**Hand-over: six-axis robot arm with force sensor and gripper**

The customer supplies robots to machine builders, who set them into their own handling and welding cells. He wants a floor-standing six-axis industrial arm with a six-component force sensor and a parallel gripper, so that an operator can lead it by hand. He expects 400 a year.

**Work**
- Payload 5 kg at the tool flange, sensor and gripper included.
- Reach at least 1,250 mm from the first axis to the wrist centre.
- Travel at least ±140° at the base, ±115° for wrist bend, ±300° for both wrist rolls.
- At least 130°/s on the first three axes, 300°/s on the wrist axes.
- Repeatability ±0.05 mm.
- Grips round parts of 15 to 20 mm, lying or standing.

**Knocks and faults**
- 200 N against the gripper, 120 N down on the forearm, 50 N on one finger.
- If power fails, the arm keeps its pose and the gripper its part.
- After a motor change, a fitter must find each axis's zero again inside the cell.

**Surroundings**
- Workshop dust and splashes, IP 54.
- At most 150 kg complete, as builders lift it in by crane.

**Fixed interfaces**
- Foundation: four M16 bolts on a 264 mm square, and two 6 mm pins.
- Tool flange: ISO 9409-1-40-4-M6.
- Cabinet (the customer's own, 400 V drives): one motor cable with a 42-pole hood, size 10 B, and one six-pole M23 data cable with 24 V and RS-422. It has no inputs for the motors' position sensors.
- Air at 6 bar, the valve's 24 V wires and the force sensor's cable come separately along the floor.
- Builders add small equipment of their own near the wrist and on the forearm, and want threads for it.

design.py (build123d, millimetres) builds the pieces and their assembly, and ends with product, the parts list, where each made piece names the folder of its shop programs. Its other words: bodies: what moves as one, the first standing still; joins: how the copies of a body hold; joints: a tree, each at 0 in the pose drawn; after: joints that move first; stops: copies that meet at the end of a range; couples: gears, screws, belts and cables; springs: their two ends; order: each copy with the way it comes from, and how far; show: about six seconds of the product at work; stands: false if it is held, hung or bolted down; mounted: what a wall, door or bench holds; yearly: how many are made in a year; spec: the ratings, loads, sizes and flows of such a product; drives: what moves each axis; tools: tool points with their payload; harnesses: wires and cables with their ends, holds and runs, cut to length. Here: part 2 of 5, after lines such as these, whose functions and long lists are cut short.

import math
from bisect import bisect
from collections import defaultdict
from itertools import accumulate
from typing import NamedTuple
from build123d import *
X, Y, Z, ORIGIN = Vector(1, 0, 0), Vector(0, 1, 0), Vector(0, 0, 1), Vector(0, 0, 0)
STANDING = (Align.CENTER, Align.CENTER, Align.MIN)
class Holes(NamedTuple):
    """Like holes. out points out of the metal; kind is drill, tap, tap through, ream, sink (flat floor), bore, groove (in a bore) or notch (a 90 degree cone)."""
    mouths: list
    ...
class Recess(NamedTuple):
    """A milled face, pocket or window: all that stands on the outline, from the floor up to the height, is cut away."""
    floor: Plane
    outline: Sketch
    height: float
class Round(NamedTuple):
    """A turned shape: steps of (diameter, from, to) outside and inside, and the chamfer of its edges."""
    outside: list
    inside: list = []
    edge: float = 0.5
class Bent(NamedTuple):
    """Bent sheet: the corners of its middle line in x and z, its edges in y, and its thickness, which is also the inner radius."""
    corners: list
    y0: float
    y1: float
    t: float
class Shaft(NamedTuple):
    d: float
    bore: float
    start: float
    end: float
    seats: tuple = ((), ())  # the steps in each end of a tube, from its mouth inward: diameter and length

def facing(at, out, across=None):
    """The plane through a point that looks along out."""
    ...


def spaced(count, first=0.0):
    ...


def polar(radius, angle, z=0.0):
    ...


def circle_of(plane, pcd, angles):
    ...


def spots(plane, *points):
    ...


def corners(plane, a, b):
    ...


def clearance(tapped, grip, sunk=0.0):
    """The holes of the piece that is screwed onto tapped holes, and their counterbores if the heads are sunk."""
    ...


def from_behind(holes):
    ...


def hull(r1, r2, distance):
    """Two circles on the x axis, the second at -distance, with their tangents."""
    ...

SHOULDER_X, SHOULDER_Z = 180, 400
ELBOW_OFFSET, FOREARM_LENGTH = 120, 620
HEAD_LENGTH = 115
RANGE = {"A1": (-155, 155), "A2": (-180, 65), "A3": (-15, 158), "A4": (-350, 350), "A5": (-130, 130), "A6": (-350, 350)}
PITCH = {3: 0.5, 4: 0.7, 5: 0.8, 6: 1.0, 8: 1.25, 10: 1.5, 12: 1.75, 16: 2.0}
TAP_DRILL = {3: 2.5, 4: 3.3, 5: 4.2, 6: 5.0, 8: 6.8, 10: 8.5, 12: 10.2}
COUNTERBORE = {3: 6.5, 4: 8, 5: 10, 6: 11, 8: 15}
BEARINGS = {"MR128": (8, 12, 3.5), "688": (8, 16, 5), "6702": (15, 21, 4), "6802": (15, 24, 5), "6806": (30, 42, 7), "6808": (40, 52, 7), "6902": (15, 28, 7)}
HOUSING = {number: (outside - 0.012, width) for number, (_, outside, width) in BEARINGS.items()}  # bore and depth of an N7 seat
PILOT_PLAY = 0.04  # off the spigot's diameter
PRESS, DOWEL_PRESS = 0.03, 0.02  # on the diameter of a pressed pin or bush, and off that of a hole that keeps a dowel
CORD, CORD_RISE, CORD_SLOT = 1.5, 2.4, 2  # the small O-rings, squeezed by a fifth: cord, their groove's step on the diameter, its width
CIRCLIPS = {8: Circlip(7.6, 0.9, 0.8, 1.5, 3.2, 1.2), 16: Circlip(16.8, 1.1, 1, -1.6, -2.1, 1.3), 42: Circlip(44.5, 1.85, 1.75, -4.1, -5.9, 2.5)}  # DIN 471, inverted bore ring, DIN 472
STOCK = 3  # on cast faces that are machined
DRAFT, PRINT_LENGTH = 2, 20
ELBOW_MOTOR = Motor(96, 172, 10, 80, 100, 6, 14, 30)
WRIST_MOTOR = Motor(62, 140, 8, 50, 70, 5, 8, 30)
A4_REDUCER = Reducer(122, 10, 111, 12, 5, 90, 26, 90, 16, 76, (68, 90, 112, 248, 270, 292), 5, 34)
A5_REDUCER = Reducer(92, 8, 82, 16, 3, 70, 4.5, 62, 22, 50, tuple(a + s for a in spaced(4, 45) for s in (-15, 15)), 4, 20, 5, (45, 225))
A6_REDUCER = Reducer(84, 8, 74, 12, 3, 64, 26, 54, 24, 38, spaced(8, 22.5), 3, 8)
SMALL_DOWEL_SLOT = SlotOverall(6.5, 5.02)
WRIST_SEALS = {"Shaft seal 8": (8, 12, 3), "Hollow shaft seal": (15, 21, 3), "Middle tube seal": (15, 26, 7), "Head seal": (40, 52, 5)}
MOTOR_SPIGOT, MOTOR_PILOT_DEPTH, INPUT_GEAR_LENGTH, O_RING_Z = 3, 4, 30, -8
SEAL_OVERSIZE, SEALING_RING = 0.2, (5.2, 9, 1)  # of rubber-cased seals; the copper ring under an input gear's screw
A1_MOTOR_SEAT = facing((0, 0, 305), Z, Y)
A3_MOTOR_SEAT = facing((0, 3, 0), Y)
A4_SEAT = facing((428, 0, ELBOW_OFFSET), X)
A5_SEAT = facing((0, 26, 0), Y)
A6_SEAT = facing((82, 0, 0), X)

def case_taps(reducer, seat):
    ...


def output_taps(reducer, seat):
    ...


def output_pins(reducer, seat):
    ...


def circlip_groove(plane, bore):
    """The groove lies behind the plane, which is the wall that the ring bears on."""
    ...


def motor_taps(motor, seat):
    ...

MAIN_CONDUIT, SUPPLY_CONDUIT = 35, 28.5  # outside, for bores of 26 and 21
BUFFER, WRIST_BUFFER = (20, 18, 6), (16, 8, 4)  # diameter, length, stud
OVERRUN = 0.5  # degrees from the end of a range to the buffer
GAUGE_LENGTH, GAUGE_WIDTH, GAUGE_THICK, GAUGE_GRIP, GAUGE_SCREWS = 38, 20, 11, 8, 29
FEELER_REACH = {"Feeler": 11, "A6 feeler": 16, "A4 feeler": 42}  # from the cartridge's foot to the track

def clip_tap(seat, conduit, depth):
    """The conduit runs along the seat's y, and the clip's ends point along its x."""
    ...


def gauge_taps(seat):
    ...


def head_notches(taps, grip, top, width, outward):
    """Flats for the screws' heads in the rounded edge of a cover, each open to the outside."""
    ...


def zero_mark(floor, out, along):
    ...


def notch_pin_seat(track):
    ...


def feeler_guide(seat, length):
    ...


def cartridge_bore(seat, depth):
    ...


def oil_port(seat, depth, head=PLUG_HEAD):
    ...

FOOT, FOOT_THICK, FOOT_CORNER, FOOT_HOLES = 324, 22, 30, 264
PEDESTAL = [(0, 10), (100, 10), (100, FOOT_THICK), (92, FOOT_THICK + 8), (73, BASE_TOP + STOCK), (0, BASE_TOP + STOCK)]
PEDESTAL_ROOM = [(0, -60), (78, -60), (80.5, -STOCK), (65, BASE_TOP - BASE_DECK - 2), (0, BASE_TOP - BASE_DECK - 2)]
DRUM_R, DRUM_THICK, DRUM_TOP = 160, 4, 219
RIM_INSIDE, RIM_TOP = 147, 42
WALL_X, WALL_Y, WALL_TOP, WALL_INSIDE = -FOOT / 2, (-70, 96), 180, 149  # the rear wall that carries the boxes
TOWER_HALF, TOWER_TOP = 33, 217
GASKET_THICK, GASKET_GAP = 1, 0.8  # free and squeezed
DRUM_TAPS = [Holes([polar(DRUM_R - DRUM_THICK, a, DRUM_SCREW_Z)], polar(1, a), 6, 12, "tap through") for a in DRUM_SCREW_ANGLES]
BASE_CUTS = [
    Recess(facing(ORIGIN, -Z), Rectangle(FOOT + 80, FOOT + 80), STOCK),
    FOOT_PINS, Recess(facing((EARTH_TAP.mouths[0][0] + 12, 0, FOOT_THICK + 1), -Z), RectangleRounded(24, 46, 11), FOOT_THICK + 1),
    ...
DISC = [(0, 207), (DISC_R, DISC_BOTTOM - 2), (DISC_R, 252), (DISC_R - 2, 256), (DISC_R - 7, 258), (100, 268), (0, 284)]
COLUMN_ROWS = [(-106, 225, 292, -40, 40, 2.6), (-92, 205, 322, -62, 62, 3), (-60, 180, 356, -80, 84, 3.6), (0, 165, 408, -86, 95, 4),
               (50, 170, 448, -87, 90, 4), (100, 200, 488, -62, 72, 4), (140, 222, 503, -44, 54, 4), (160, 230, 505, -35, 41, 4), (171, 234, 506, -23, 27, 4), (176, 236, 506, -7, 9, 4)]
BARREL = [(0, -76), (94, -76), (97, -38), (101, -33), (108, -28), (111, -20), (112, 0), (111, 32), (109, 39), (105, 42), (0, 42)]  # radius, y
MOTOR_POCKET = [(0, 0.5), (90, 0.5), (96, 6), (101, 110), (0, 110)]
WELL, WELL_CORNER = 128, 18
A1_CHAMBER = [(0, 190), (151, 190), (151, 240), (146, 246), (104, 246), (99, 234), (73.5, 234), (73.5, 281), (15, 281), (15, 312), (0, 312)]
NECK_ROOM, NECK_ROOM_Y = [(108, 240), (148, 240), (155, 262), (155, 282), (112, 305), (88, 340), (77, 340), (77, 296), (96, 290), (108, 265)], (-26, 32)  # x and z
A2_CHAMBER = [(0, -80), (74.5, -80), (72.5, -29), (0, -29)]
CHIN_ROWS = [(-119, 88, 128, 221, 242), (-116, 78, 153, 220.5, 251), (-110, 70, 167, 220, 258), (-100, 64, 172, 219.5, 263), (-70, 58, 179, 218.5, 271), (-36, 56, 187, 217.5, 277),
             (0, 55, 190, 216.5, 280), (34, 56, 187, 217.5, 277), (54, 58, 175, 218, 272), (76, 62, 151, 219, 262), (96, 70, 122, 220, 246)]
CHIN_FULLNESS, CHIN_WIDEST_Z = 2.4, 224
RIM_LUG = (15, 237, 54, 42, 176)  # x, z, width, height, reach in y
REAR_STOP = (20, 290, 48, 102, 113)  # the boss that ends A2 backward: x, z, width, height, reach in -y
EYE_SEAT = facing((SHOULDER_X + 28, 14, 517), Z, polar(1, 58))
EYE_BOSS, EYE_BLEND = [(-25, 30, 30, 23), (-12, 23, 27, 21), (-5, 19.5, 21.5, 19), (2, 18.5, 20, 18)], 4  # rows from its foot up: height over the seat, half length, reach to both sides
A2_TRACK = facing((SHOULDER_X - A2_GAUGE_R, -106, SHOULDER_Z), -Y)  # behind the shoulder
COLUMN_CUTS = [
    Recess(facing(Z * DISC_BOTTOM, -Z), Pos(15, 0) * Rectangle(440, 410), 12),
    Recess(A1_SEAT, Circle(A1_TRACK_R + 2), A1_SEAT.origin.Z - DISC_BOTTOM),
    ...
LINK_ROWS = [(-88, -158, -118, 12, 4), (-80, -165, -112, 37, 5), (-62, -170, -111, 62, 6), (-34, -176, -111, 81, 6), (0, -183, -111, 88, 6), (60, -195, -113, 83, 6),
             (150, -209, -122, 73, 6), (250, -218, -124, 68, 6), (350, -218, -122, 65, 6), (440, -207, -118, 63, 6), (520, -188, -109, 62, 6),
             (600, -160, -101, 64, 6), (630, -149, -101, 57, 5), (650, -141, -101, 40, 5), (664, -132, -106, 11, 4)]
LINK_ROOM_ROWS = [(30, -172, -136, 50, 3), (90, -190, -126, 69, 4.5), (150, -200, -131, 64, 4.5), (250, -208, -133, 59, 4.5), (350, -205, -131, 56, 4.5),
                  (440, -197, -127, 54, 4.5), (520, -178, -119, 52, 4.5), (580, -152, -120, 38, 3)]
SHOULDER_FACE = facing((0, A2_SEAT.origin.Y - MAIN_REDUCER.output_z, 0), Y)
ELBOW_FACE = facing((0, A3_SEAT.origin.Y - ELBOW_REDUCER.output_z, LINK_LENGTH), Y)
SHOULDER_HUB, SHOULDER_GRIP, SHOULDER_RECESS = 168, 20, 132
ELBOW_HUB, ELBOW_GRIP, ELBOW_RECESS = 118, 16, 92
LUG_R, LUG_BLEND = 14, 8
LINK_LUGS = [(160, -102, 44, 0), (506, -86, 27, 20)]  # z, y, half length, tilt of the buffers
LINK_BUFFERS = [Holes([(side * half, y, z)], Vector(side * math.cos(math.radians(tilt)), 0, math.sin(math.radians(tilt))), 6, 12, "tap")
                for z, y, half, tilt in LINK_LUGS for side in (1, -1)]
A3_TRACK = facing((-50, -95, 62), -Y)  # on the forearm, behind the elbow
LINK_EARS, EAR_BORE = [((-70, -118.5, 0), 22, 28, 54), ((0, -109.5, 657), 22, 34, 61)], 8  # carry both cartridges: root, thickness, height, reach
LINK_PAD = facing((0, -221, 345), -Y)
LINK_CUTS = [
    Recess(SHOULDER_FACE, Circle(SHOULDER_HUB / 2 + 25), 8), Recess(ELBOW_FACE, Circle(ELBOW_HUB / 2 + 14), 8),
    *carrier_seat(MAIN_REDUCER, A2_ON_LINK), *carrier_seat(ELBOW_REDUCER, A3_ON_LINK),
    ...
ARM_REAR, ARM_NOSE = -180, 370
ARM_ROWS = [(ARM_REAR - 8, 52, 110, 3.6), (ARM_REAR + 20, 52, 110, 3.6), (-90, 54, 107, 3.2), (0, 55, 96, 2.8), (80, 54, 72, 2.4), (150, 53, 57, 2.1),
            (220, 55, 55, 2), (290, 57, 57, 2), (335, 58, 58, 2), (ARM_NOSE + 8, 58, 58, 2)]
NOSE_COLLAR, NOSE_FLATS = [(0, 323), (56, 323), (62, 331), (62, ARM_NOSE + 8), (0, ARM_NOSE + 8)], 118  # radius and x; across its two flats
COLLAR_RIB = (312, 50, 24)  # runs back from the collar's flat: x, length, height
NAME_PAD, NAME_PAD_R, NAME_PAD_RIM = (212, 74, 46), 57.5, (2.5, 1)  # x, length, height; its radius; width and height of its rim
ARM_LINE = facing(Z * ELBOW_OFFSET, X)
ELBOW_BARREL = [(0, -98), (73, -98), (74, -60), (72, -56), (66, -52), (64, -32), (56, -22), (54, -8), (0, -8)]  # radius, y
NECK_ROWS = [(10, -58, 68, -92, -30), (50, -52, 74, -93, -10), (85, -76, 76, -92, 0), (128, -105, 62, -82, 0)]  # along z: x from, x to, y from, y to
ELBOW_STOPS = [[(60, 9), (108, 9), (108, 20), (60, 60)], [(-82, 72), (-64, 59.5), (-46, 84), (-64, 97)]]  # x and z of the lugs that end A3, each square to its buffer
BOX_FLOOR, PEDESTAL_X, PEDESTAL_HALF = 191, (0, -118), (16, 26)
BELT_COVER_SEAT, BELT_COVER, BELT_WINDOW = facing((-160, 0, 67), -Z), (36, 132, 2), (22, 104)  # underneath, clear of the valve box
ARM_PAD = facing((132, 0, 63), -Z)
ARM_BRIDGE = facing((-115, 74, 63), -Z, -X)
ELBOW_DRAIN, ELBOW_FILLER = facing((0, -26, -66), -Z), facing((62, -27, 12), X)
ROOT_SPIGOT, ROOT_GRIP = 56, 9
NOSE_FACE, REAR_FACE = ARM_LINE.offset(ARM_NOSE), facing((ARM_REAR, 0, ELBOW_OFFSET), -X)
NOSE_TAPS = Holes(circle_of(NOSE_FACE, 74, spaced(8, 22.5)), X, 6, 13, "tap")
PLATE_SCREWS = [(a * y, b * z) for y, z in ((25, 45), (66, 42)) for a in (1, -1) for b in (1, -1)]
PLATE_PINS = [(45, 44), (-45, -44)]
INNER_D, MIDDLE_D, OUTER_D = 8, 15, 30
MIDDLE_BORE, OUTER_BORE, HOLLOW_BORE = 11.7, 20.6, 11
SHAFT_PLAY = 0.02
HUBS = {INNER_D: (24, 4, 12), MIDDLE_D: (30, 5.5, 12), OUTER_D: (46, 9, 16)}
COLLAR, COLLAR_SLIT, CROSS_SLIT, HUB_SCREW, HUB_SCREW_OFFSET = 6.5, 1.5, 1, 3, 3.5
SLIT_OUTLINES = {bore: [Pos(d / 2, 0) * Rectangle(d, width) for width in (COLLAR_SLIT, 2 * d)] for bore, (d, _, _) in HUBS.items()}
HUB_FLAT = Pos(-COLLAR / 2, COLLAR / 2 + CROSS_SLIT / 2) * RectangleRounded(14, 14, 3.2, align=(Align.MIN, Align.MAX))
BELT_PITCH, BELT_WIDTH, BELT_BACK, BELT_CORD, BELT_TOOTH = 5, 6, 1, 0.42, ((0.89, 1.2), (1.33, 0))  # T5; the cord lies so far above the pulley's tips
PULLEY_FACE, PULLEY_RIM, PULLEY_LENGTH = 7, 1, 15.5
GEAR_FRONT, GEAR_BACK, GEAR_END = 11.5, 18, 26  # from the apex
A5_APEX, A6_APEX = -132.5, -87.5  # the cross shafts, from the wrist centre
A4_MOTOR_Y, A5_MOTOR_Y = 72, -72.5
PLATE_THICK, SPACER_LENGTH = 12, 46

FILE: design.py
PLATE_WINDOW = [(0, -4), (22, -4), (23, 15), (0, 15)]  # as cast, under each motor's pilot: radius, z
MOTOR_FACE_X = ARM_REAR - PLATE_THICK
REAR_BELTS_X = MOTOR_FACE_X + WRIST_MOTOR.shaft_length - PULLEY_LENGTH  # where the motors' pulleys begin
CHEEK_BELTS_Y = -55.5  # where the cross shafts' pulleys begin
BELT_STEP = PULLEY_LENGTH - PULLEY_FACE
COUPLING_HUB, COUPLING_GAP, COUPLING_FLOAT, SPIDER_CORE = 10, 10, 1, 10  # the jaws slide in the spider when the arm warms
COUPLING_X = MOTOR_FACE_X - SPACER_LENGTH + WRIST_MOTOR.shaft_length + COUPLING_GAP / 2
PLATE_MOTORS = [facing((y, 0, PLATE_THICK), Z) for y in (A4_MOTOR_Y, A5_MOTOR_Y, 0)]
MOTOR_SHIFT = 0.6  # each way: the side motors slide in slots, on screws one size under their holes, to tension their belts
PLATE_TAPS = [motor_taps(WRIST_MOTOR, seat)._replace(d=d, depth=PLATE_THICK, kind="tap through") for seat, d in zip(PLATE_MOTORS, (4, 4, 5))]
MOTOR_PLATE_CUTS = [*[Recess(face, Rectangle(290, 170), STOCK) for face in (facing(ORIGIN, -Z), Plane.XY.offset(PLATE_THICK))],
                    *clearance(Holes(spots(Plane.XY, *PLATE_SCREWS), Z, 5, 0), 6, PLATE_THICK - 6), Holes(spots(Plane.XY, PLATE_PINS[0]), -Z, 5, 5, "ream", 0.3),
                    Recess(facing((*PLATE_PINS[1], 5), -Z, Vector(PLATE_PINS[1]).normalized()), SMALL_DOWEL_SLOT, 5),  # the second dowel only clocks the plate
                    Holes([PLATE_MOTORS[2].origin], Z, WRIST_MOTOR.pilot, PLATE_THICK, "bore", 0.5, 42), *PLATE_TAPS,
                    *[Recess(seat.offset(-PLATE_THICK - 0.5), SlotCenterToCenter(2 * MOTOR_SHIFT, WRIST_MOTOR.pilot + 0.1), PLATE_THICK + 0.5) for seat in PLATE_MOTORS[:2]]]
SPACER_OUTLINE = RectangleRounded(WRIST_MOTOR.square, WRIST_MOTOR.square, 6)
MOTOR_SPACER_CUTS = [Holes([Z * SPACER_LENGTH], Z, WRIST_MOTOR.pilot, MOTOR_PILOT_DEPTH, "bore", 0.5), Holes([Z * (SPACER_LENGTH - MOTOR_PILOT_DEPTH)], Z, 38, SPACER_LENGTH, "sink"),
                     *clearance(motor_taps(WRIST_MOTOR, Plane.XY), SPACER_LENGTH),
                     Recess(facing(ORIGIN, -Z), Rectangle(110, 110) - Circle((WRIST_MOTOR.pilot - PILOT_PLAY) / 2), MOTOR_SPIGOT)]
# The long shafts run along the forearm from A3, the short ones along -y from the wrist's middle.
# Each long shaft is located at the wrist alone; at the rear the three float together in the forearm
SMALL_SEAT, SMALL_WIDTH = BEARINGS["MR128"][1] + SHAFT_PLAY, BEARINGS["MR128"][2]  # the smallest bearings slide or are bonded in their seats, as a press fit would pinch their thin rings
SEAL_GAP = 0.5  # between a seal and its bearing
SMALL_SEAL_ROOM = WRIST_SEALS["Shaft seal 8"][2] + SEAL_GAP
OUTER_REAMED, MIDDLE_REAMED = 265, 150  # so far in stand the sealed bearings that keep the two inner shafts from whirling
OUTER_TUBE = Shaft(OUTER_D, OUTER_BORE, REAR_BELTS_X + BELT_STEP, 401, ([HOUSING["6802"]], [(BEARINGS["6702"][1] + SHAFT_PLAY, OUTER_REAMED)]))
MIDDLE_TUBE = Shaft(MIDDLE_D, MIDDLE_BORE, REAR_BELTS_X - BELT_STEP, FOREARM_LENGTH + A5_APEX - 14, ([(SMALL_SEAT, MIDDLE_REAMED + SMALL_WIDTH)], [(SMALL_SEAT, MIDDLE_REAMED)]))
FRONT_BEARING_X, END_GAP = -73, 0.5  # the outer face of the inner shaft's fixed bearing; the shaft ends short of it
INNER_SHAFT = Shaft(INNER_D, 0, COUPLING_X + COUPLING_GAP / 2, FOREARM_LENGTH + FRONT_BEARING_X - END_GAP)
CROSS_SHAFT = Shaft(INNER_D, 0, 14, PULLEY_LENGTH - CHEEK_BELTS_Y)
HOLLOW_SHAFT = Shaft(MIDDLE_D, HOLLOW_BORE, 14, PULLEY_FACE - CHEEK_BELTS_Y, ([(SMALL_SEAT, SMALL_SEAL_ROOM + SMALL_WIDTH)], [(SMALL_SEAT, 2 * SMALL_WIDTH)]))  # two bearings take the belt's pull
SWIVEL_SHAFT = Shaft(INNER_D, 0, -34, BELT_STEP + PULLEY_LENGTH - CHEEK_BELTS_Y)
SWIVEL_KEY = (10, 2)  # DIN 6885 A: length, width and height
SWIVEL_KEYWAY = Recess(facing((INNER_D / 2 - 1.2, 0, -27.5), X, Z), SlotOverall(*SWIVEL_KEY), 2)
SHIM = 1
# The screw in the inner shaft's end clamps bearing, shim, spacer and gear against a circlip, so it takes threadlocker and only 0.5 N m
INNER_SHAFT_TAP = Holes([Z * INNER_SHAFT.end], Z, 4, 10, "tap")
GEAR_CIRCLIP_Z = FOREARM_LENGTH + A6_APEX - GEAR_END - CIRCLIPS[INNER_D].thick
GEAR_SPACER_LENGTH = FRONT_BEARING_X - BEARINGS["688"][2] - SHIM - A6_APEX + GEAR_FRONT
GEAR_SPACER = Round([(11, 0, GEAR_SPACER_LENGTH)], [(INNER_D, 0, GEAR_SPACER_LENGTH)], 0.2)
# Where the open side of each lip seal stands along its shaft
MIDDLE_SEAL_Z, INNER_SEAL_Z = A4_SEAT.origin.X + A4_REDUCER.output_z + 4, MIDDLE_TUBE.end
CROSS_SEAL_Z, SWIVEL_SEAL_Z = GEAR_END + SHIM + BEARINGS["688"][2] + SEAL_GAP, HOLLOW_SHAFT.start


def shaft_shape(shaft):
    rear, front = shaft.seats
    steps = [*rear, (shaft.bore, shaft.end - shaft.start - sum(length for _, length in (*rear, *front))), *front[::-1]]
    ends = list(accumulate((length for _, length in steps), initial=shaft.start))
    return Round([(shaft.d - SHAFT_PLAY, shaft.start, shaft.end)], [(d, a, b) for (d, _), a, b in zip(steps, ends, ends[1:]) if d], 0.25)


def pitch_radius(teeth):
    return teeth * BELT_PITCH / (2 * math.pi)


def pulley_blank(teeth, bore):
    tips = round(2 * (pitch_radius(teeth) - BELT_CORD), 1)
    return Round([(tips, 0, PULLEY_FACE), (round(tips + 4), PULLEY_FACE, PULLEY_FACE + PULLEY_RIM), (HUBS[bore][0], PULLEY_FACE + PULLEY_RIM, PULLEY_LENGTH)], [(bore, 0, PULLEY_LENGTH)], 0.3)


def hub_tap(bore, end):
    """The thread beyond a clamp hub's slit; end is the hub's end face."""
    x = bore / 2 + HUB_SCREW_OFFSET
    return Holes(spots(end, (x, -COLLAR_SLIT / 2, -COLLAR / 2)), end.y_dir, HUB_SCREW, round(math.sqrt(HUBS[bore][0] ** 2 / 4 - (x - HUB_SCREW / 2) ** 2)), "tap through")


def hub_screw_cuts(bore, end):
    """The flat under the screw's head, its clearance hole and its thread."""
    tap, grip = hub_tap(bore, end), HUBS[bore][1] + COLLAR_SLIT / 2
    return [Recess(facing(tap.mouths[0] + tap.out * grip, tap.out, end.x_dir), HUB_FLAT, 12), *clearance(tap, grip), tap]


def hub_slits(bore, end):
    """One slit opens the collar, the other frees half of it from the wheel."""
    floor = end.offset(-COLLAR - CROSS_SLIT)
    return [Recess(floor, outline, height) for outline, height in zip(SLIT_OUTLINES[bore], (COLLAR + CROSS_SLIT, CROSS_SLIT))]


def clamp_hub(bore, end):
    return hub_screw_cuts(bore, end) + hub_slits(bore, end)


PULLEY_HUB_END, GEAR_HUB_END, COUPLING_END = (Plane.XY.offset(z) for z in (PULLEY_LENGTH, GEAR_END, COUPLING_GAP / 2 + COUPLING_HUB))
A4_HUB_END = facing(Z * -40, -Z)

# ---------------------------------------------------------------- Wrist
ROOT_LENGTH = A4_SEAT.origin.X - ARM_NOSE
ROOT_WEB = ROOT_LENGTH - A4_REDUCER.depth - 1
WRIST_ROOT = Round([(ROOT_SPIGOT - PILOT_PLAY, -5, 0), (124, 0, 30), (A4_REDUCER.od, 30, ROOT_LENGTH)], [(51, -5, ROOT_WEB), (A4_REDUCER.body, ROOT_WEB, ROOT_LENGTH)], 0.8)
ROOT_CASTING = [(30.5, -7), (31, -2.5), (65.5, -2), (63, ROOT_LENGTH + 2), (43, ROOT_LENGTH + 2), (42, ROOT_WEB + 5), (39, ROOT_WEB + 2), (23.5, ROOT_WEB + 2), (22, -2), (22.3, -7)]  # radius, z
A4_GAUGE = facing((OUTER_D / 2 + FEELER_REACH["A4 feeler"], 0, 13), X, Z)
A4_TRACK = facing((OUTER_D / 2, 0, ARM_NOSE + A4_GAUGE.origin.Z), X)  # on the outer tube; its notch comes round every 7.2 degrees of A4, and the pin and the fork's mark pick the turn
MARK_PIN = (2.4, 4, 14)
MARK_PIN_HOLE = Holes([(A4_REDUCER.pcd / 2, 0, A4_REDUCER.flange)], Z, MARK_PIN[1], A4_REDUCER.flange)
WRIST_ROOT_CUTS = [case_taps(A4_REDUCER, Plane.XY.offset(ROOT_LENGTH)), *clearance(Holes([NOSE_FACE.to_local_coords(p) for p in NOSE_TAPS.mouths], Z, 6, 0), ROOT_GRIP, ROOT_WEB - ROOT_GRIP),
                   Recess(A4_GAUGE, Rectangle(GAUGE_WIDTH + 2, 80), 5), gauge_taps(A4_GAUGE), feeler_guide(A4_GAUGE, 33)]

FORK_BASE = A4_SEAT.origin.X + A4_REDUCER.output_z - FOREARM_LENGTH
# Rows along x: least and greatest y, half height, fullness
FORK_ROWS = [(FORK_BASE - 8, -50, 50, 50, 2), (-162, -55, 55, 55, 2), (-130, -59, 61, 59, 2.3), (-100, -58, 64, 56, 2.8), (-72, -56, 64, 42, 4), (-45, -56, 64, 33, 6),
             (-20, -56, 64, 37, 7), (0, -56, 64, 40, 8), (16, -56, 64, 37, 8), (29, -56, 64, 28, 8), (37, -55, 63, 16, 7), (40, -52, 60, 6, 5)]
THIN_CHEEK = A5_SEAT.origin.Y + A5_REDUCER.output_z
BELT_CHEEK, CHEEK_FLOOR, CHANNEL_FLOOR, CHEEK_RIM, CROTCH = -31, -41, -48, -66, -60
CHEEK_R, CHEEK_TAIL_R, CHEEK_WALL = 48, 41, 10
CHEEK_OUTLINE = hull(CHEEK_R, CHEEK_TAIL_R, -A5_APEX)
CHEEK_ROOM = hull(CHEEK_R - CHEEK_WALL, CHEEK_TAIL_R - CHEEK_WALL, -A5_APEX)
SCOOP_ANGLE = RANGE["A5"][1] + 3  # the scoops clear head and tool while the buffers give
SCOOP = [(0, 34), (46, 40), (60, 44), (104, 44), (112, 53), (150, 53)]  # along the head's nose, radius
NOSE_R, WRIST_BUFFER_X = 42, 72  # where the nose meets the buffers
WRIST_BUFFER_SEATS = [Plane(Rot(0, side * (RANGE["A5"][1] + OVERRUN), 0) * facing((WRIST_BUFFER_X, 0, -side * (NOSE_R + WRIST_BUFFER[1])), Z * side).location) for side in (1, -1)]
WRIST_BUFFER_TAPS = [Holes([seat.origin], seat.z_dir, WRIST_BUFFER[2], 7, "tap") for seat in WRIST_BUFFER_SEATS]
FORK_PORT_ANGLE = 42
FORK_PORT = facing(X * A5_APEX, (-Z).rotate(Axis.X, -FORK_PORT_ANGLE)).offset(58)  # for the gears' fluid grease: A4 turns it up to fill and down to drain
FRONT_CIRCLIP = facing(X * (FRONT_BEARING_X + CIRCLIPS[16].thick), X)
CAP_X = -71  # the rim of the cap that closes the gear room: it sits behind the scoops, where the bore is closed all round, and the shaft's screw turns in its hollow
SEALING_CAP = Round([(16 + SEAL_OVERSIZE, 0, 4)], [(13.5, 0, 3), (0, 3, 4)], 0.3)
HOLDER_PAD = facing((-125, 62, 0), Y)
GEAR_BORE, FORK_GRIP, CHEEK_GRIP = 37, 36, 9
GEAR_ROOM = [(0, FORK_BASE - 40), (15, FORK_BASE - 35), (15, -158), (26, -150), (26, -112), (15, -102), (15, -97), (0, -95)]  # radius, x
FRONT_BOSS = 27  # across the cast boss that holds the inner shaft's front bearing all round
BLOCK_AXES, BLOCK_MIDDLE, BLOCK_WIDTH = [(A5_APEX, 0), (A6_APEX, 0)], (A5_APEX + A6_APEX) / 2, 46
BLOCK_TOP, BLOCK_BOTTOM = CHEEK_FLOOR - CHEEK_BELTS_Y - SHIM, GEAR_END + SHIM + CHEEK_FLOOR  # from the cheek's floor
CHEEK_SEAT, COVER_SEAT = facing(Y * CHEEK_FLOOR, -Y), facing(Y * CHEEK_RIM, -Y)
TRUNNION_FLANGE, TRUNNION_FLANGE_THICK = 58, 4
# Rows of the domed cover from its rim outward: height, and how far the outline is drawn in
COVER_ROWS = [(-STOCK, -0.1), (3, 0.3), (8, 2.2), (12.5, 6.2), (16, 12), (18.5, 19.5), (20.2, 28), (21, 37)]
COVER_ROOM_ROWS = [(-STOCK, 9.8), (1, 10.1), (5, 10.8), (9, 12.8), (12.5, 17), (15, 23.5), (16.4, 30), (17, 37)]
COVER_GRIP, COVER_LIP = 4.5, 2.2  # the lip seats on the cheek, and leaves the gasket its gap
LIP_OUTLINE, GASKET_HOLE = (hull(CHEEK_R - CHEEK_WALL + lip, CHEEK_TAIL_R - CHEEK_WALL + lip, -A5_APEX) for lip in (COVER_LIP, COVER_LIP + 0.3))
COVER_SCREWS = [(43.5, 0), (A5_APEX - 36.5, 0), *[(x, side * z) for x, z in ((0, 43.5), (-66, 40), (-125, 37)) for side in (1, -1)]]
A4_OUTPUT_TAPS = output_taps(A4_REDUCER, facing(X * (A4_SEAT.origin.X - FOREARM_LENGTH), X))
A5_OUTPUT_TAPS, A5_PINS = output_taps(A5_REDUCER, A5_SEAT), output_pins(A5_REDUCER, A5_SEAT)
A5_ROUND_PIN, A5_SLOT_PIN = A5_PINS.mouths  # one dowel places the output on the cheek; the other, in a slot, only clocks it
SLEEVE_LENGTH = A5_APEX - GEAR_END - SHIM - FORK_BASE
BEARING_SLEEVE = Round([(42 - PILOT_PLAY, -3, 4), (GEAR_BORE - PILOT_PLAY, 4, SLEEVE_LENGTH)],
                       [(WRIST_SEALS["Middle tube seal"][1], -3, 4), (21, 4, SLEEVE_LENGTH - 5), (HOUSING["6802"][0], SLEEVE_LENGTH - 5, SLEEVE_LENGTH)])
HEAD_SIDE = -30
HEAD_BEARING_Y = HEAD_SIDE + WRIST_SEALS["Head seal"][2]
TRUNNION_END, TRUNNION_LEAD = CHEEK_FLOOR - HEAD_BEARING_Y - BEARINGS["6808"][2], (0.6, 1.5)  # the taper opens the seal's lip
# The trunnion's nose holds the larger of the hollow shaft's bearings close to the pulleys, as it takes the pull of both belts
TRUNNION_NOSE, TRUNNION_TOP = 36, HOLLOW_SHAFT.end - PULLEY_LENGTH - SHIM + CHEEK_FLOOR
TRUNNION_SHOULDER = TRUNNION_TOP - BEARINGS["6902"][2]
TRUNNION_SEATS = [(HOUSING["6802"][0], BLOCK_BOTTOM, BLOCK_BOTTOM + 5), (HOUSING["6902"][0], TRUNNION_SHOULDER, TRUNNION_TOP)]
TRUNNION = Round([(40 - SHAFT_PLAY, TRUNNION_END, -TRUNNION_FLANGE_THICK), (TRUNNION_FLANGE, -TRUNNION_FLANGE_THICK, 0), (TRUNNION_NOSE, 0, TRUNNION_TOP)],
                 [(34, TRUNNION_END, BLOCK_BOTTOM), TRUNNION_SEATS[0], (WRIST_SEALS["Hollow shaft seal"][1], BLOCK_BOTTOM + 5, TRUNNION_SHOULDER), TRUNNION_SEATS[1]], 0.3)
A5_TRACK = facing((-27, HEAD_SIDE, -24), -Y)
A5_GAUGE = A5_TRACK.offset(FEELER_REACH["Feeler"])  # beside the belts, where the wrist cover serves as its cap
# Each wrist belt is tensioned from inside by a plain roller on an eccentric, which is turned by a pin and clamped by its screw
IDLER_D, IDLER_WIDTH = 30, 8
IDLER_THROW, IDLER_FOOT, IDLER_HEIGHT, IDLER_GRIP, IDLER_SPACER = 2.5, 2, 7, 3, (4.3, 8)
IDLER_ROLLER = Round([(IDLER_D, -PULLEY_FACE / 2, IDLER_WIDTH - PULLEY_FACE / 2)], [(HOUSING["6802"][0], -PULLEY_FACE / 2, 2.5), (22, 2.5, IDLER_WIDTH - PULLEY_FACE / 2)], 0.3)  # about the belt's middle
IDLER_ECCENTRIC = Round([(17.5, 0, IDLER_FOOT), (MIDDLE_D - SHAFT_PLAY, IDLER_FOOT, IDLER_HEIGHT)], edge=0.3)
IDLER_ECCENTRIC_CUTS = [*clearance(Holes([X * IDLER_THROW], Z, 4, 0), IDLER_GRIP, IDLER_HEIGHT - IDLER_GRIP), Holes([(-4.5, 0, IDLER_HEIGHT)], Z, 3, IDLER_HEIGHT)]
IDLER_TAPS = {axis: Holes([(x, CHANNEL_FLOOR, 3.5)], -Y, 4, 10, "tap") for axis, x in (("A5", -57.5), ("A6", -35.5))}
IDLER_TURN = {"A5": -75, "A6": 50}  # from slack; so far turned, each belt carries about 25 N
BELT_Y = {"A5": CHEEK_BELTS_Y - BELT_STEP - PULLEY_FACE / 2, "A6": CHEEK_BELTS_Y - PULLEY_FACE / 2}
IDLER_LIFT = {axis: CHANNEL_FLOOR - y - (IDLER_FOOT + IDLER_HEIGHT) / 2 for axis, y in BELT_Y.items()}


def idler_plane(axis):
    """The middle of an idler's bearing; x points to its screw."""
    to_screw, (x, _, z) = Z.rotate(Axis.Y, IDLER_TURN[axis]), IDLER_TAPS[axis].mouths[0]
    return facing(Vector(x, BELT_Y[axis], z) - to_screw * IDLER_THROW, -Y, to_screw)


def block_taps(seat):
    return Holes(spots(seat, (BLOCK_MIDDLE, 17), (BLOCK_MIDDLE, -17)), seat.z_dir, 4, 10, "tap")


def trunnion_taps(seat):
    return Holes(circle_of(seat.offset(-TRUNNION_FLANGE_THICK), 50, spaced(6, 30)), seat.z_dir, 3, 6, "tap through")


def cover_taps(seat):
    return Holes(spots(seat, *COVER_SCREWS), seat.z_dir, 3, 8, "tap")


TRUNNION_CUTS = [*clearance(trunnion_taps(Plane.XY), TRUNNION_FLANGE_THICK), Holes(circle_of(Plane.XY, 50, spaced(2)), Z, 3, TRUNNION_FLANGE_THICK, "tap through")]  # two threads to jack it out
WRIST_GASKET = (CHEEK_OUTLINE - GASKET_HOLE, cover_taps(Plane.XY))
FORK_CUTS = [
    Recess(facing(X * FORK_BASE, -X), Circle(85), 7),
    Holes([X * FORK_BASE], -X, 42, 4, "bore", 0.5), Holes([X * (FORK_BASE + 4)], -X, GEAR_BORE, 78, "sink"), Holes([X * (FORK_BASE + 4)], -X, GEAR_BORE + CORD_RISE, CORD_SLOT, "bore", cored=GEAR_BORE),
    from_behind(clearance(A4_OUTPUT_TAPS, FORK_GRIP)[0]), clearance(A4_OUTPUT_TAPS, FORK_GRIP, 62)[0],
    Recess(Plane.XY.offset(-CHEEK_R - 1), Pos(CROTCH + 65, (BELT_CHEEK + THIN_CHEEK) / 2) * RectangleRounded(130, THIN_CHEEK - BELT_CHEEK, 11), 2 * CHEEK_R + 2),
    Holes([X * CROTCH], X, HOUSING["688"][0], CROTCH - FRONT_BEARING_X + 5, "bore", 0.3), Holes([X * (FRONT_BEARING_X - 5)], X, 13, 21), circlip_groove(FRONT_CIRCLIP, 16),
    Recess(COVER_SEAT, Pos(-60, 0) * Rectangle(290, 160), 6), Recess(facing(Y * CHANNEL_FLOOR, -Y), CHEEK_ROOM, CHANNEL_FLOOR - CHEEK_RIM),
    Recess(CHEEK_SEAT, Pos(BLOCK_MIDDLE, 0) * SlotCenterToCenter(A6_APEX - A5_APEX, BLOCK_WIDTH + 1), CHEEK_FLOOR - CHANNEL_FLOOR),
    Holes(spots(CHEEK_SEAT, *BLOCK_AXES), -Y, GEAR_BORE, 30.5, "bore"), Holes(spots(CHEEK_SEAT, *BLOCK_AXES), -Y, GEAR_BORE + CORD_RISE, CORD_SLOT, "bore", 0.3, GEAR_BORE),
    Holes([Y * CHANNEL_FLOOR], -Y, TRUNNION_FLANGE + 1, CHEEK_FLOOR - CHANNEL_FLOOR + TRUNNION_FLANGE_THICK, "sink"),
    Holes([Y * (CHEEK_FLOOR + TRUNNION_FLANGE_THICK)], -Y, 40, 7, "bore", 0.5),
    block_taps(CHEEK_SEAT), trunnion_taps(CHEEK_SEAT), cover_taps(COVER_SEAT), *IDLER_TAPS.values(), cartridge_bore(A5_GAUGE, A5_GAUGE.origin.Y - CHANNEL_FLOOR), feeler_guide(A5_GAUGE, 11),
    *[Recess(facing(Y * (THIN_CHEEK + CHEEK_GRIP), Y), SlotArc(CenterArc((0, 0), A5_REDUCER.output_pcd / 2, a - 15, 30), 13), 8) for a in spaced(4, 45)],
    *clearance(A5_OUTPUT_TAPS, CHEEK_GRIP), Holes([A5_ROUND_PIN + Y * CHEEK_GRIP], Y, A5_REDUCER.pin - DOWEL_PRESS, CHEEK_GRIP + 1, "ream"),
    Recess(facing(A5_SLOT_PIN - Y / 2, Y, (A5_SLOT_PIN - A5_ROUND_PIN).normalized()), SMALL_DOWEL_SLOT, CHEEK_GRIP + 0.5),
    Holes(spots(HOLDER_PAD.offset(1), (0, 15), (0, -15)), Y, 5, 11, "tap"),  # for the user's own equipment
    *[Holes([seat.offset(8).origin], seat.z_dir, WRIST_BUFFER[0] + 2, 8, "sink") for seat in WRIST_BUFFER_SEATS], *WRIST_BUFFER_TAPS, *oil_port(FORK_PORT, 36),
    zero_mark((FORK_BASE + 2, 50.5, 0), Y, X), zero_mark((0, THIN_CHEEK + 1, 37), Z, Y)]
BLOCK_OUTLINE = Pos(BLOCK_MIDDLE, 0) * SlotCenterToCenter(A6_APEX - A5_APEX, BLOCK_WIDTH)
BEARING_BLOCK_CUTS = [Recess(facing(ORIGIN, -Z), Pos(BLOCK_MIDDLE, 0) * Rectangle(120, 76) - [Pos(p) * Circle((GEAR_BORE - PILOT_PLAY) / 2) for p in BLOCK_AXES], -BLOCK_BOTTOM),
                      Holes(spots(Plane.XY.offset(BLOCK_TOP), *BLOCK_AXES), Z, WRIST_SEALS["Shaft seal 8"][1], BLOCK_TOP - BLOCK_BOTTOM, "ream"),
                      Holes(spots(Plane.XY.offset(BLOCK_TOP), *BLOCK_AXES), Z, *HOUSING["688"], "bore", 0.3), Holes(spots(Plane.XY.offset(BLOCK_BOTTOM), *BLOCK_AXES), -Z, *HOUSING["688"], "bore", 0.3),
                      *clearance(block_taps(Plane.XY), 4, BLOCK_TOP - 4)]
WRIST_COVER_CUTS = [Recess(facing(ORIGIN, -Z), Pos(-60, 0) * Rectangle(300, 160), STOCK), *clearance(cover_taps(Plane.XY), COVER_GRIP),
                    Recess(facing(Z * GASKET_GAP, -Z), Pos(-60, 0) * Rectangle(270, 140) - LIP_OUTLINE, GASKET_GAP),
                    *head_notches(cover_taps(Plane.XY), COVER_GRIP, 15, COUNTERBORE[3], lambda p: Vector(0 if p.Y else p.X, p.Y))]

HEAD_R, NOSE_FROM = 46, 58
HEAD_BARREL, HEAD_BLEND = [(HEAD_R, -10), (HEAD_R, 50), (0, 50), (0, -50), (29, -50)], 8  # radius and y; an arc closes it toward the belt cheek
HEAD_NOSE = [(0, -51), (22, -49), (26, -45), (26.5, 0), (NOSE_R, NOSE_FROM), (0, NOSE_FROM)]  # radius, x
A6_GAUGE = facing((72, A6_REDUCER.output_d / 2 + FEELER_REACH["A6 feeler"], 0), Y)  # its feeler passes the reducer's gauge port to the notch in the output hub
HEAD_PORT = facing((0, 0, 2 - HEAD_R), -Z)
HEAD_CUTS = [
    Recess(A6_SEAT, Circle(75), 6), Holes([A6_SEAT.origin], X, A6_REDUCER.body, A6_REDUCER.depth + 1, "bore", 0.5),
    Holes([A6_SEAT.offset(-A6_REDUCER.depth - 1).origin], X, GEAR_BORE, 45, "sink"), case_taps(A6_REDUCER, A6_SEAT),
    Recess(A5_SEAT, Circle(HEAD_R + 1), 17), Holes([A5_SEAT.origin], Y, A5_REDUCER.body, A5_REDUCER.depth, "bore", 0.5, 42), case_taps(A5_REDUCER, A5_SEAT)._replace(depth=7),
    Recess(A6_GAUGE, RectangleRounded(34, 80, 11), 5), gauge_taps(A6_GAUGE), feeler_guide(A6_GAUGE, 12),
    Recess(facing(Y * HEAD_SIDE, -Y), Circle(CHEEK_R + 2), 12), Holes([Y * HEAD_SIDE], -Y, HOUSING["6808"][0], HEAD_BEARING_Y + HOUSING["6808"][1] - HEAD_SIDE, "bore", 0.5, 42), notch_pin_seat(A5_TRACK),
    *oil_port(HEAD_PORT, 24), zero_mark((0, A5_SEAT.origin.Y - 2, HEAD_R - 1.5), Z, Y), zero_mark((A6_SEAT.origin.X - 2, 0, NOSE_R - 1.5), Z, X)]

# ---------------------------------------------------------------- Flange and tool, from the flange's face
FLANGE_THICK = HEAD_LENGTH - A6_SEAT.origin.X - A6_REDUCER.output_z
FLANGE_D, FLANGE_BORE, FLANGE_PCD, FLANGE_PIN = 50, 25, 40, 6  # ISO 9409-1-40-4-M6
TOOL_FLANGE = Round([(FLANGE_D, -FLANGE_THICK, 0)], [(FLANGE_BORE, -FLANGE_THICK, 0)])
FLANGE_TAPS = Holes(circle_of(Plane.XY, FLANGE_PCD, spaced(4, 45)), Z, 6, FLANGE_THICK, "tap through")
A6_OUTPUT_TAPS = output_taps(A6_REDUCER, Plane.XY.offset(-FLANGE_THICK - A6_REDUCER.output_z))
FLANGE_GRIP, FLANGE_PIN_LENGTH, FLANGE_PIN_SEAT = 5.5, 24, 5  # the dowel runs from the reducer's output through the flange into the tool
TOOL_FLANGE_CUTS = [FLANGE_TAPS, Holes([X * FLANGE_PCD / 2], Z, FLANGE_PIN, FLANGE_THICK, "ream", 0.3), *clearance(A6_OUTPUT_TAPS, FLANGE_GRIP, FLANGE_THICK - FLANGE_GRIP),
                    zero_mark((1.5 - FLANGE_D / 2, 0, -FLANGE_THICK - 2), -X, Z)]
ADAPTER_THICK, SENSOR_D, SENSOR_HEIGHT, SENSOR_RIM, SENSOR_PILOT = 12, 94, 33, 22, 30
SENSOR_ADAPTER = Round([(FLANGE_BORE - PILOT_PLAY, -4, 0), (92, 0, 7), (100, 7, ADAPTER_THICK), (20 - PILOT_PLAY, ADAPTER_THICK, ADAPTER_THICK + 2)], edge=0.8)
SENSOR_TAPS = Holes(circle_of(Plane.XY.offset(ADAPTER_THICK), 82, spaced(6)), Z, 5, ADAPTER_THICK, "tap through")
# The tool's conduit ends on the side of the swivel head, which passes outside the fork in every pose; a ring of its bare lines follows A6. Two of the reducer's screws carry the holder
HOSE_HOLDER, HOSE_HOLDER_SEAT = Bent([(-16, 1.5), (20, 1.5), (20, 42)], -102, -29, 3), A6_SEAT.offset(A6_REDUCER.flange)
HOLDER_PLANE, HOSE_SPLAY = facing(ORIGIN, Z, Y), 40  # the conduit leaves outward, so that A4 winds it on behind the head's swing
HOSE_CLIP = facing((92, 21.5, 32), Y, -X.rotate(Axis.Y, -HOSE_SPLAY))

def a6_case_taps(seat):
    """Those under the hose holder, and the others."""
    taps = case_taps(A6_REDUCER, seat)
    first, *others, last = taps.mouths
    return taps._replace(mouths=[first, last]), taps._replace(mouths=others)


HOSE_HOLDER_CUTS = [*clearance(a6_case_taps(Plane.XY)[0], HOSE_HOLDER.t), clip_tap(HOSE_CLIP, SUPPLY_CONDUIT, HOSE_HOLDER.t),
                    Recess(facing((40, 18, 30), Y), RectangleRounded(46, 42, 6), HOSE_HOLDER.t + 1), Recess(Plane.XY, Circle(33.2), HOSE_HOLDER.t)]  # room for the tool, and for the reducer's collar
SENSOR_ADAPTER_CUTS = [*clearance(FLANGE_TAPS, 5, ADAPTER_THICK - 5), SENSOR_TAPS, Holes([(FLANGE_PCD / 2, 0, ADAPTER_THICK)], Z, FLANGE_PIN, ADAPTER_THICK, "ream")]
SENSOR_FACE = ADAPTER_THICK + SENSOR_HEIGHT
SENSOR_FACE_TAPS = Holes(circle_of(Plane.XY.offset(SENSOR_FACE), 62, (75, 105, 255, 285)), Z, 5, 8, "tap")
GRIPPER_STAND_OFF = 20
GRIPPER_BASE = SENSOR_FACE + GRIPPER_STAND_OFF
GRIPPER, JAW, JAW_STROKE = (120, 50, 81), (44, 20, 16), 10
GRIPPER_TAPS = Holes(corners(Plane.XY.offset(GRIPPER_BASE), 24, 14), -Z, 5, 10, "tap")
GRIPPER_ADAPTER = Round([(SENSOR_PILOT - PILOT_PLAY, SENSOR_FACE - 2, SENSOR_FACE), (78, SENSOR_FACE, GRIPPER_BASE), (20 - PILOT_PLAY, GRIPPER_BASE, GRIPPER_BASE + 2)], edge=0.8)
GRIPPER_ADAPTER_CUTS = [*clearance(SENSOR_FACE_TAPS, GRIPPER_STAND_OFF - 6, 6), *clearance(GRIPPER_TAPS, GRIPPER_STAND_OFF - 7, 7)]
JAW_TOP, JAW_GAP = GRIPPER_BASE + GRIPPER[2] + 3, 4  # half the gap between the shut fingers
JAW_TAPS = Holes([(x, 0, JAW_TOP) for x in (26, 40)], Z, 5, 9, "tap")
FINGER_WIDTH, FINGER_FOOT, FINGER_LENGTH = 26, 14, 46
FINGER_SIDE = facing((0, FINGER_WIDTH / 2, JAW_TOP), -Y)
FINGER = [(JAW_GAP, 0), (48, 0), (48, FINGER_FOOT), (33, FINGER_FOOT), (33, FINGER_LENGTH), (JAW_GAP, FINGER_LENGTH)]  # x, and height over the jaw
VEE_DEPTH, VEE_ANGLE = 3.5, 120  # two crossed grooves in each finger hold round work
FINGER_CUTS = [Holes([Vector(p) + Z * top], Z, COUNTERBORE[5], top - 8, "sink") for p, top in zip(JAW_TAPS.mouths, (FINGER_LENGTH, FINGER_FOOT + 4))] + clearance(JAW_TAPS, 8)
AIR_PORTS = [Holes([(x, -GRIPPER[1] / 2, GRIPPER_BASE + z)], -Y, 5, 6, "tap") for x, z in ((-14, 26), (-4, 42))]
GRIPPER_BACK = facing((0, GRIPPER[1] / 2, GRIPPER_BASE), Y, Z)
GRIPPER_CROSS_HOLES, GRIPPER_PLUGS = Holes(spots(GRIPPER_BACK, (44, 36), (44, -36)), Y, 6.6, GRIPPER[1]), Holes(spots(GRIPPER_BACK, (28, 27), (28, -27)), Y, 17, 0.8, "sink")
GRIPPER_BACK_CUTS = [GRIPPER_CROSS_HOLES, GRIPPER_CROSS_HOLES._replace(d=11, depth=7, kind="sink"), GRIPPER_PLUGS,
                     *[Recess(facing(mouth - Y * 4, Y), RegularPolygon(3, 6), 4) for mouth in GRIPPER_PLUGS.mouths],
                     *[Recess(GRIPPER_BACK.offset(-4), Pos(30, side * 4) * SlotOverall(90, 4), 4) for side in (1, -1)]]  # side fixing, cylinder plugs, switch slots
JAW_DOG, GRIP_Z = 12, JAW_TOP + 30
ELBOW_MOUTH = facing((18, 0, 12), X)
SENSOR_SOCKET = facing(polar(SENSOR_D / 2 - 2, -90, ADAPTER_THICK + SENSOR_RIM + 4), -Y)


# ================================================================ Features
def section(x, y0, y1, z0, z1, n, mid, slope):
    """The outline across X at x: y0 to y1 wide at height mid, z0 to z1 high; n is 2 for an ellipse, 6 for nearly square. Both halves lean in by the draft."""
    y, half, edges = (y0 + y1) / 2, (y1 - y0) / 2, []
    for high in (z1 - mid, z0 - mid):
        lean = min(slope * abs(high), 0.6 * half)
        turns = [k * math.pi / 400 for k in range(401)]
        rise = [abs(math.sin(t)) ** (2 / n) if 0 < k < 400 else 0 for k, t in enumerate(turns)]
        fine = [Vector(x, y + (half - lean * r) * math.copysign(abs(math.cos(t)) ** (2 / n), math.cos(t)), mid + high * r) for t, r in zip(turns, rise)]
        run = [0, *accumulate((b - a).length for a, b in zip(fine, fine[1:]))]
        marks = [(bisect(run, run[-1] * k / 12) - 1, run[-1] * k / 12) for k in range(1, 12)]
        points = [fine[0], *(fine[i] + (fine[i + 1] - fine[i]) * ((s - run[i]) / (run[i + 1] - run[i])) for i, s in marks), fine[-1]]
        ways = [Vector(0, -lean, way * high).normalized() * (run[-1] / 12) for way in (1, -1)]
        edges.append(Edge.make_spline(points, ways, parameters=list(range(13)), scale=False))
    return Wire(edges)


def even(rows, count):
    """Rows at even steps, on curves that pass through the given ones and never overshoot them."""
    steps = [math.hypot(b[0] - a[0], max(abs(v - u) for u, v in zip(a[1:5], b[1:5]))) for a, b in zip(rows, rows[1:])]
    rates = [[(v - u) / h for u, v in zip(a, b)] for a, b, h in zip(rows, rows[1:], steps)]
    slopes = [rates[0], *([2 * p * q / (p + q) if p * q > 0 else 0 for p, q in zip(a, b)] for a, b in zip(rates, rates[1:])), rates[-1]]
    out = []
    for i in range(count):
        s, k = i * sum(steps) / (count - 1), 0
        while k < len(steps) - 1 and s > steps[k]:
            s, k = s - steps[k], k + 1
        t, h = s / steps[k], steps[k]
        out.append([(1 + 2 * t) * (1 - t) ** 2 * a + t * (1 - t) ** 2 * h * p + t * t * (3 - 2 * t) * b + t * t * (t - 1) * h * q
                    for a, b, p, q in zip(rows[k], rows[k + 1], slopes[k], slopes[k + 1])])
    return out


def flowing(rows, plane=Plane.XY):
    """A smooth cast body along the plane's x through rows (x, y0, y1, z0, z1, n, mid), parted at z = mid."""
    return Solid.make_loft([plane * section(*row, math.tan(math.radians(DRAFT))) for row in even(rows, min(3 * len(rows), 40))])


def revolved(profile, at=ORIGIN, axis=Z):
    """A solid of revolution from points (radius, height)."""
    plane = facing(at, axis)
    return Solid.revolve(Face(Wire.make_polygon([plane.from_local_coords((r, 0, h)) for r, h in profile])), 360, Axis(at, axis))


def boss(plane, width, height, corner, reach, back=0.0, draft=DRAFT):
    """A drafted pad that stands on the parting plane, reach to one side and back to the other."""
    slope = 2 * math.tan(math.radians(draft))
    with BuildPart() as pad:
        for level in ([-back] if back else []) + [0, reach]:
            with BuildSketch(plane.offset(level)):
                RectangleRounded(width - slope * abs(level), height - slope * abs(level), corner)
        loft(ruled=True)
    return pad.part


def gable(at, out, pull):
    """What lies beyond a cast end face that falls away by the draft to both sides of the parting."""
    plane, fall = Plane(origin=at, x_dir=out, z_dir=out.cross(pull)), 200 * math.tan(math.radians(DRAFT))
    outline = Wire.make_polygon(spots(plane.offset(-200), (0, 0), (-fall, 200), (60, 200), (60, -200), (-fall, -200)))
    return Solid.extrude(Face(outline), plane.z_dir * 400)


def lathe_profile(shape):
    """The half section of a turned shape as (radius, z), with its outer corners chamfered."""
    inside = shape.inside or [(0, shape.outside[0][1], shape.outside[-1][2])]
    points = [Vector(d / 2, z) for d, a, b in shape.outside for z in (a, b)] + [Vector(d / 2, z) for d, a, b in inside[::-1] for z in (b, a)]
    profile = []
    for before, here, after in zip(points[-1:] + points, points, points[1:] + points[:1]):
        back, on = before - here, after - here
        broken = here.X > 0 and on.cross(back).Z > 0 and min(back.length, on.length) > 1.5 * shape.edge > 0
        profile += [here + back.normalized() * shape.edge, here + on.normalized() * shape.edge] if broken else [here]
    return [(p.X, p.Y) for p in profile]


def turned(shape):
    return revolved(lathe_profile(shape))


def hole_profile(holes):
    """A hole's half section; blind threads and reamed holes are drilled deeper than they are finished."""
    r, lead = holes.d / 2, holes.lead
    over = 0 if holes.kind in ("sink", "bore", "groove") else 0.4
    if holes.kind == "notch":
        return [(0, over), (r + over, over), (0, -r)]
    profile = [(0, over), *([(r + lead + over, over), (r, -lead)] if lead else [(r, over)]), (r, -holes.depth)]
    if holes.kind in ("tap", "ream"):
        core, more = (TAP_DRILL[holes.d] / 2, 2 * PITCH[holes.d]) if holes.kind == "tap" else (r - 0.1, 1)
        profile += [(core, -holes.depth), (core, -holes.depth - more)]
    return profile + [(0, profile[-1][1])]


def machine(cuts):
    """Cuts holes and recesses out of the part that is being built."""
    for cut in cuts:
        if isinstance(cut, Recess):
            add([Solid.extrude(cut.floor * face, cut.floor.z_dir * cut.height) for face in cut.outline.faces()], mode=Mode.SUBTRACT, clean=False)
        else:
            add([revolved(hole_profile(cut), mouth, cut.out) for mouth in cut.mouths], mode=Mode.SUBTRACT, clean=False)


def turned_part(shape, cuts=()):
    with BuildPart() as part:
        add(turned(shape))
        machine(cuts)
    return part.part


def plate_part(outline, bottom, top, cuts=()):
    with BuildPart() as part:
        with BuildSketch(Plane.XY.offset(bottom)):
            add(outline)
        extrude(amount=top - bottom)
        machine(cuts)
    return part.part


def bent_part(sheet, cuts=(), plane=Plane.XY):
    side = Plane(origin=plane.from_local_coords((0, sheet.y1, 0)), x_dir=plane.x_dir, z_dir=-plane.y_dir)
    line = [Vector(p) for p in sheet.corners]
    normals = [Z.cross(b - a).normalized() * sheet.t / 2 for a, b in zip(line, line[1:])]
    shifts = [normals[0], *[a + b for a, b in zip(normals, normals[1:])], normals[-1]]
    with BuildPart() as part:
        with BuildSketch(side) as profile:
            Polygon(*[p - s for p, s in zip(line, shifts)], *[p + s for p, s in zip(line, shifts)][::-1], align=None)
            for corner, shift, before, after in zip(line[1:], shifts[1:], normals, normals[1:]):
                inward = shift * math.copysign(1, before.cross(after).Z)
                fillet(profile.vertices().sort_by_distance(corner + inward)[0], sheet.t)
                fillet(profile.vertices().sort_by_distance(corner - inward)[0], 2 * sheet.t)
        extrude(amount=sheet.y1 - sheet.y0)
        machine(cuts)
    return part.part


# ================================================================ Castings
def base_casting():
    with BuildPart() as base:
        with BuildSketch(Plane.XY.offset(-STOCK)):
            RectangleRounded(FOOT, FOOT, FOOT_CORNER)
        extrude(amount=FOOT_THICK + STOCK, taper=DRAFT)
        fillet(base.edges().group_by(Axis.Z)[-1], 2)
        with BuildPart():  # rear wall, and the tower for the stop
            add(boss(facing((WALL_X + 18, sum(WALL_Y) / 2, -STOCK), Z), 47, WALL_Y[1] - WALL_Y[0] + 7, 4, WALL_TOP + STOCK, draft=1.05))
            add(boss(facing((WALL_X + 18, 0, -STOCK), Z), 47.5, 2 * TOWER_HALF + 8, 4, TOWER_TOP + STOCK, draft=1.05))
            add(revolved([(0, -10), (WALL_INSIDE - 3, -10), (WALL_INSIDE + 2, TOWER_TOP + 1), (0, TOWER_TOP + 1)]), mode=Mode.SUBTRACT)
        add(revolved(PEDESTAL))
        add(revolved([(RIM_INSIDE - 2, FOOT_THICK - 1), (DRUM_R - DRUM_THICK - 0.2, FOOT_THICK - 1), (DRUM_R - DRUM_THICK - 0.6, RIM_TOP), (RIM_INSIDE, RIM_TOP)]))
        add(revolved(PEDESTAL_ROOM), mode=Mode.SUBTRACT)
    return base.part


def make_base_frame():
    with BuildPart() as base:
        add(base_casting())
        machine(BASE_CUTS + DRUM_TAPS)
    return base.part


def shoulder_barrel(shoulder):
    x, y, z = EYE_SEAT.origin
    with BuildPart() as barrel:
        add(revolved(BARREL, shoulder, Y))
        add(flowing([(z + rise, x - half, x + half, y - back, y + front, 2.4, 0) for rise, half, back, front in EYE_BOSS], facing(ORIGIN, Y, Z)))
        fillet(barrel.edges(Select.NEW), EYE_BLEND)
    return barrel.part


def column_skin():
    shoulder = Vector(SHOULDER_X, 0, SHOULDER_Z)
    with BuildPart() as column:
        add(flowing([(x, low, high, -y1, -y0, n, 0) for x, low, high, y0, y1, n in COLUMN_ROWS], Plane.XZ))
        split(bisect_by=Plane.XY.offset(240))
        add(revolved(DISC))
        add(shoulder_barrel(shoulder))
        add(flowing([(y, -front, -back, low, top, CHIN_FULLNESS, CHIN_WIDEST_Z) for y, back, front, low, top in CHIN_ROWS], facing(ORIGIN, Z, Y)))
        add(boss(facing((REAR_STOP[0], 0, REAR_STOP[1]), -Y), *REAR_STOP[2:4], 10, REAR_STOP[4]))
        add(boss(facing((RIM_LUG[0], 0, RIM_LUG[1]), Y), *RIM_LUG[2:4], 6, RIM_LUG[4]))
        add(revolved([(0, -40), (11, -40), (9, 1.5), (0, 2)], A2_TRACK.origin, -Y))
        add(revolved(MOTOR_POCKET, shoulder, Y), mode=Mode.SUBTRACT)
        add(revolved(A2_CHAMBER, shoulder, Y), mode=Mode.SUBTRACT)
    return column.part


def column_core():
    """The cable room and gear chamber under the disc, and the well of the A1 motor."""
    with BuildPart() as core:
        with BuildSketch(A1_MOTOR_SEAT.offset(STOCK)):
            RectangleRounded(WELL, WELL, WELL_CORNER)
        extrude(amount=190, taper=-5)
        add(revolved(A1_CHAMBER))
        with BuildSketch(Plane.XZ.offset(-NECK_ROOM_Y[1])) as room:
            Polygon(*NECK_ROOM, align=None)
            fillet(room.vertices(), 4)
        extrude(amount=NECK_ROOM_Y[1] - NECK_ROOM_Y[0])
    return core.part


def make_column():
    with BuildPart() as column:
        add(column_skin())
        add(column_core(), mode=Mode.SUBTRACT)
        machine(COLUMN_CUTS)
    return column.part


def link_body(rows):
    return flowing([(z, y0, y1, -half, half, n, 0) for z, y0, y1, half, n in rows], facing(ORIGIN, -X, Z))


def link_lug(z, y, half, ends):
    with BuildPart() as lug:
        add(boss(facing((0, y - 12, z), X), 2 * LUG_R + 26, 2 * LUG_R + 2, LUG_R - 2, half + 8, half + 8))
        for end in ends:
            split(bisect_by=facing(end.mouths[0], -end.out))
    return lug.part


def link_ear(root, thick, high, reach):
    with BuildPart() as ear:
        add(boss(facing(root, -X), thick, high, 5, reach))
        fillet(ear.edges().group_by(Axis.X)[0], 4)
    return ear.part


def link_skin():
    with BuildPart() as link:
        add(link_body(LINK_ROWS))
        for (z, y, half, _), ends in zip(LINK_LUGS, (LINK_BUFFERS[:2], LINK_BUFFERS[2:])):
            add(link_lug(z, y, half, ends))
            fillet([edge for edge in link.edges(Select.NEW) if abs(edge.center().Z - z) < 1.5 * LUG_R], LUG_BLEND)
        for face, d in ((SHOULDER_FACE, SHOULDER_HUB), (ELBOW_FACE, ELBOW_HUB), (LINK_PAD, 60)):
            add(revolved([(0, -22), (d / 2 - 4, -22), (d / 2, -8), (d / 2, 1.5), (0, 1.5 + d / 32)], face.origin, face.z_dir))
        add([link_ear(*ear) for ear in LINK_EARS])
    return link.part


def link_core():
    """The hollow of the arm, which opens into the screw recesses of both hubs."""
    with BuildPart() as core:
        add(link_body(LINK_ROOM_ROWS))
        for face, grip, d in ((SHOULDER_FACE, SHOULDER_GRIP, SHOULDER_RECESS), (ELBOW_FACE, ELBOW_GRIP, ELBOW_RECESS)):
            add(revolved([(0, grip + STOCK), (d / 2, grip + STOCK), (d / 2 + 2, 125), (0, 130)], face.origin, -Y))
    return core.part


def make_link_arm():
    with BuildPart() as link:
        add(link_skin())
        add(link_core(), mode=Mode.SUBTRACT)
        machine(LINK_CUTS + LINK_BUFFERS)
    return link.part


def arm_body(rows):
    return flowing([(x, -high, high, -wide, wide, n, 0) for x, high, wide, n in rows], facing(Z * ELBOW_OFFSET, Y))


def forearm_tube():
    with BuildPart() as arm:
        add(revolved(NOSE_COLLAR, ARM_LINE.origin, X))
        with Locations(NOSE_FACE.origin):
            Box(200, NOSE_FLATS, 200, mode=Mode.INTERSECT)
        add(arm_body(ARM_ROWS))
        add([gable(REAR_FACE.offset(5.5).origin, -X, Y), gable(NOSE_FACE.offset(4.5).origin, X, Y)], mode=Mode.SUBTRACT)
        for x in PEDESTAL_X:
            add(boss(facing((x, 0, BOX_FLOOR - 12), Y), 2 * PEDESTAL_HALF[0], 30, 3, PEDESTAL_HALF[1], PEDESTAL_HALF[1]))
        add(boss(facing(BELT_COVER_SEAT.offset(-6).origin, Y), BELT_COVER[0] + 5, 20, 2, BELT_COVER[1] / 2 + 1, BELT_COVER[1] / 2 + 1))
        add(boss(facing(ARM_PAD.offset(-5).origin, Y), 60, 16, 3, 14, 14))
        add(boss(facing((COLLAR_RIB[0], NOSE_FLATS / 2 - 6, ELBOW_OFFSET), Y), *COLLAR_RIB[1:], 4, 6, draft=30))
        with BuildPart():
            (x, length, height), (rim, rise) = NAME_PAD, NAME_PAD_RIM
            foot = facing((x, 40, ELBOW_OFFSET), Y)
            add(boss(foot, length, height, 3, 20))
            add(ARM_LINE * Cylinder(NAME_PAD_R, ARM_NOSE, align=STANDING, mode=Mode.PRIVATE), mode=Mode.INTERSECT)
            add(boss(foot, length - 2 * rim - 2, height - 2 * rim - 2, 2, 20, draft=-DRAFT) - ARM_LINE * Cylinder(NAME_PAD_R - rise, ARM_NOSE, align=STANDING, mode=Mode.PRIVATE), mode=Mode.SUBTRACT)
        add(boss(facing((ARM_BRIDGE.origin.X + 42, 0, ARM_BRIDGE.origin.Z + 10), Y), 34, 30, 3, 83))
    return arm.part


def elbow_housing():
    with BuildPart() as elbow:
        add(revolved(ELBOW_BARREL, ORIGIN, Y))
        add(flowing([(z, x0, x1, y0, y1, 4, -62) for z, x0, x1, y0, y1 in NECK_ROWS], facing(ORIGIN, Y, Z)))
        add(boss(facing(ORIGIN, Y), ELBOW_MOTOR.square + 5, ELBOW_MOTOR.square + 5, 12, A3_MOTOR_SEAT.origin.Y + STOCK, 14))
        add([revolved([(0, -22), (r + 2, -22), (r, 1.5), (0, 2)], seat.origin, seat.z_dir) for seat, r in ((ELBOW_DRAIN, 15), (ELBOW_FILLER, 11), (A3_TRACK, 11))])
        with BuildSketch(Plane.XZ.offset(72)):
            for stop in ELBOW_STOPS:
                Polygon(*stop, align=None)
        extrude(amount=22)
    return elbow.part
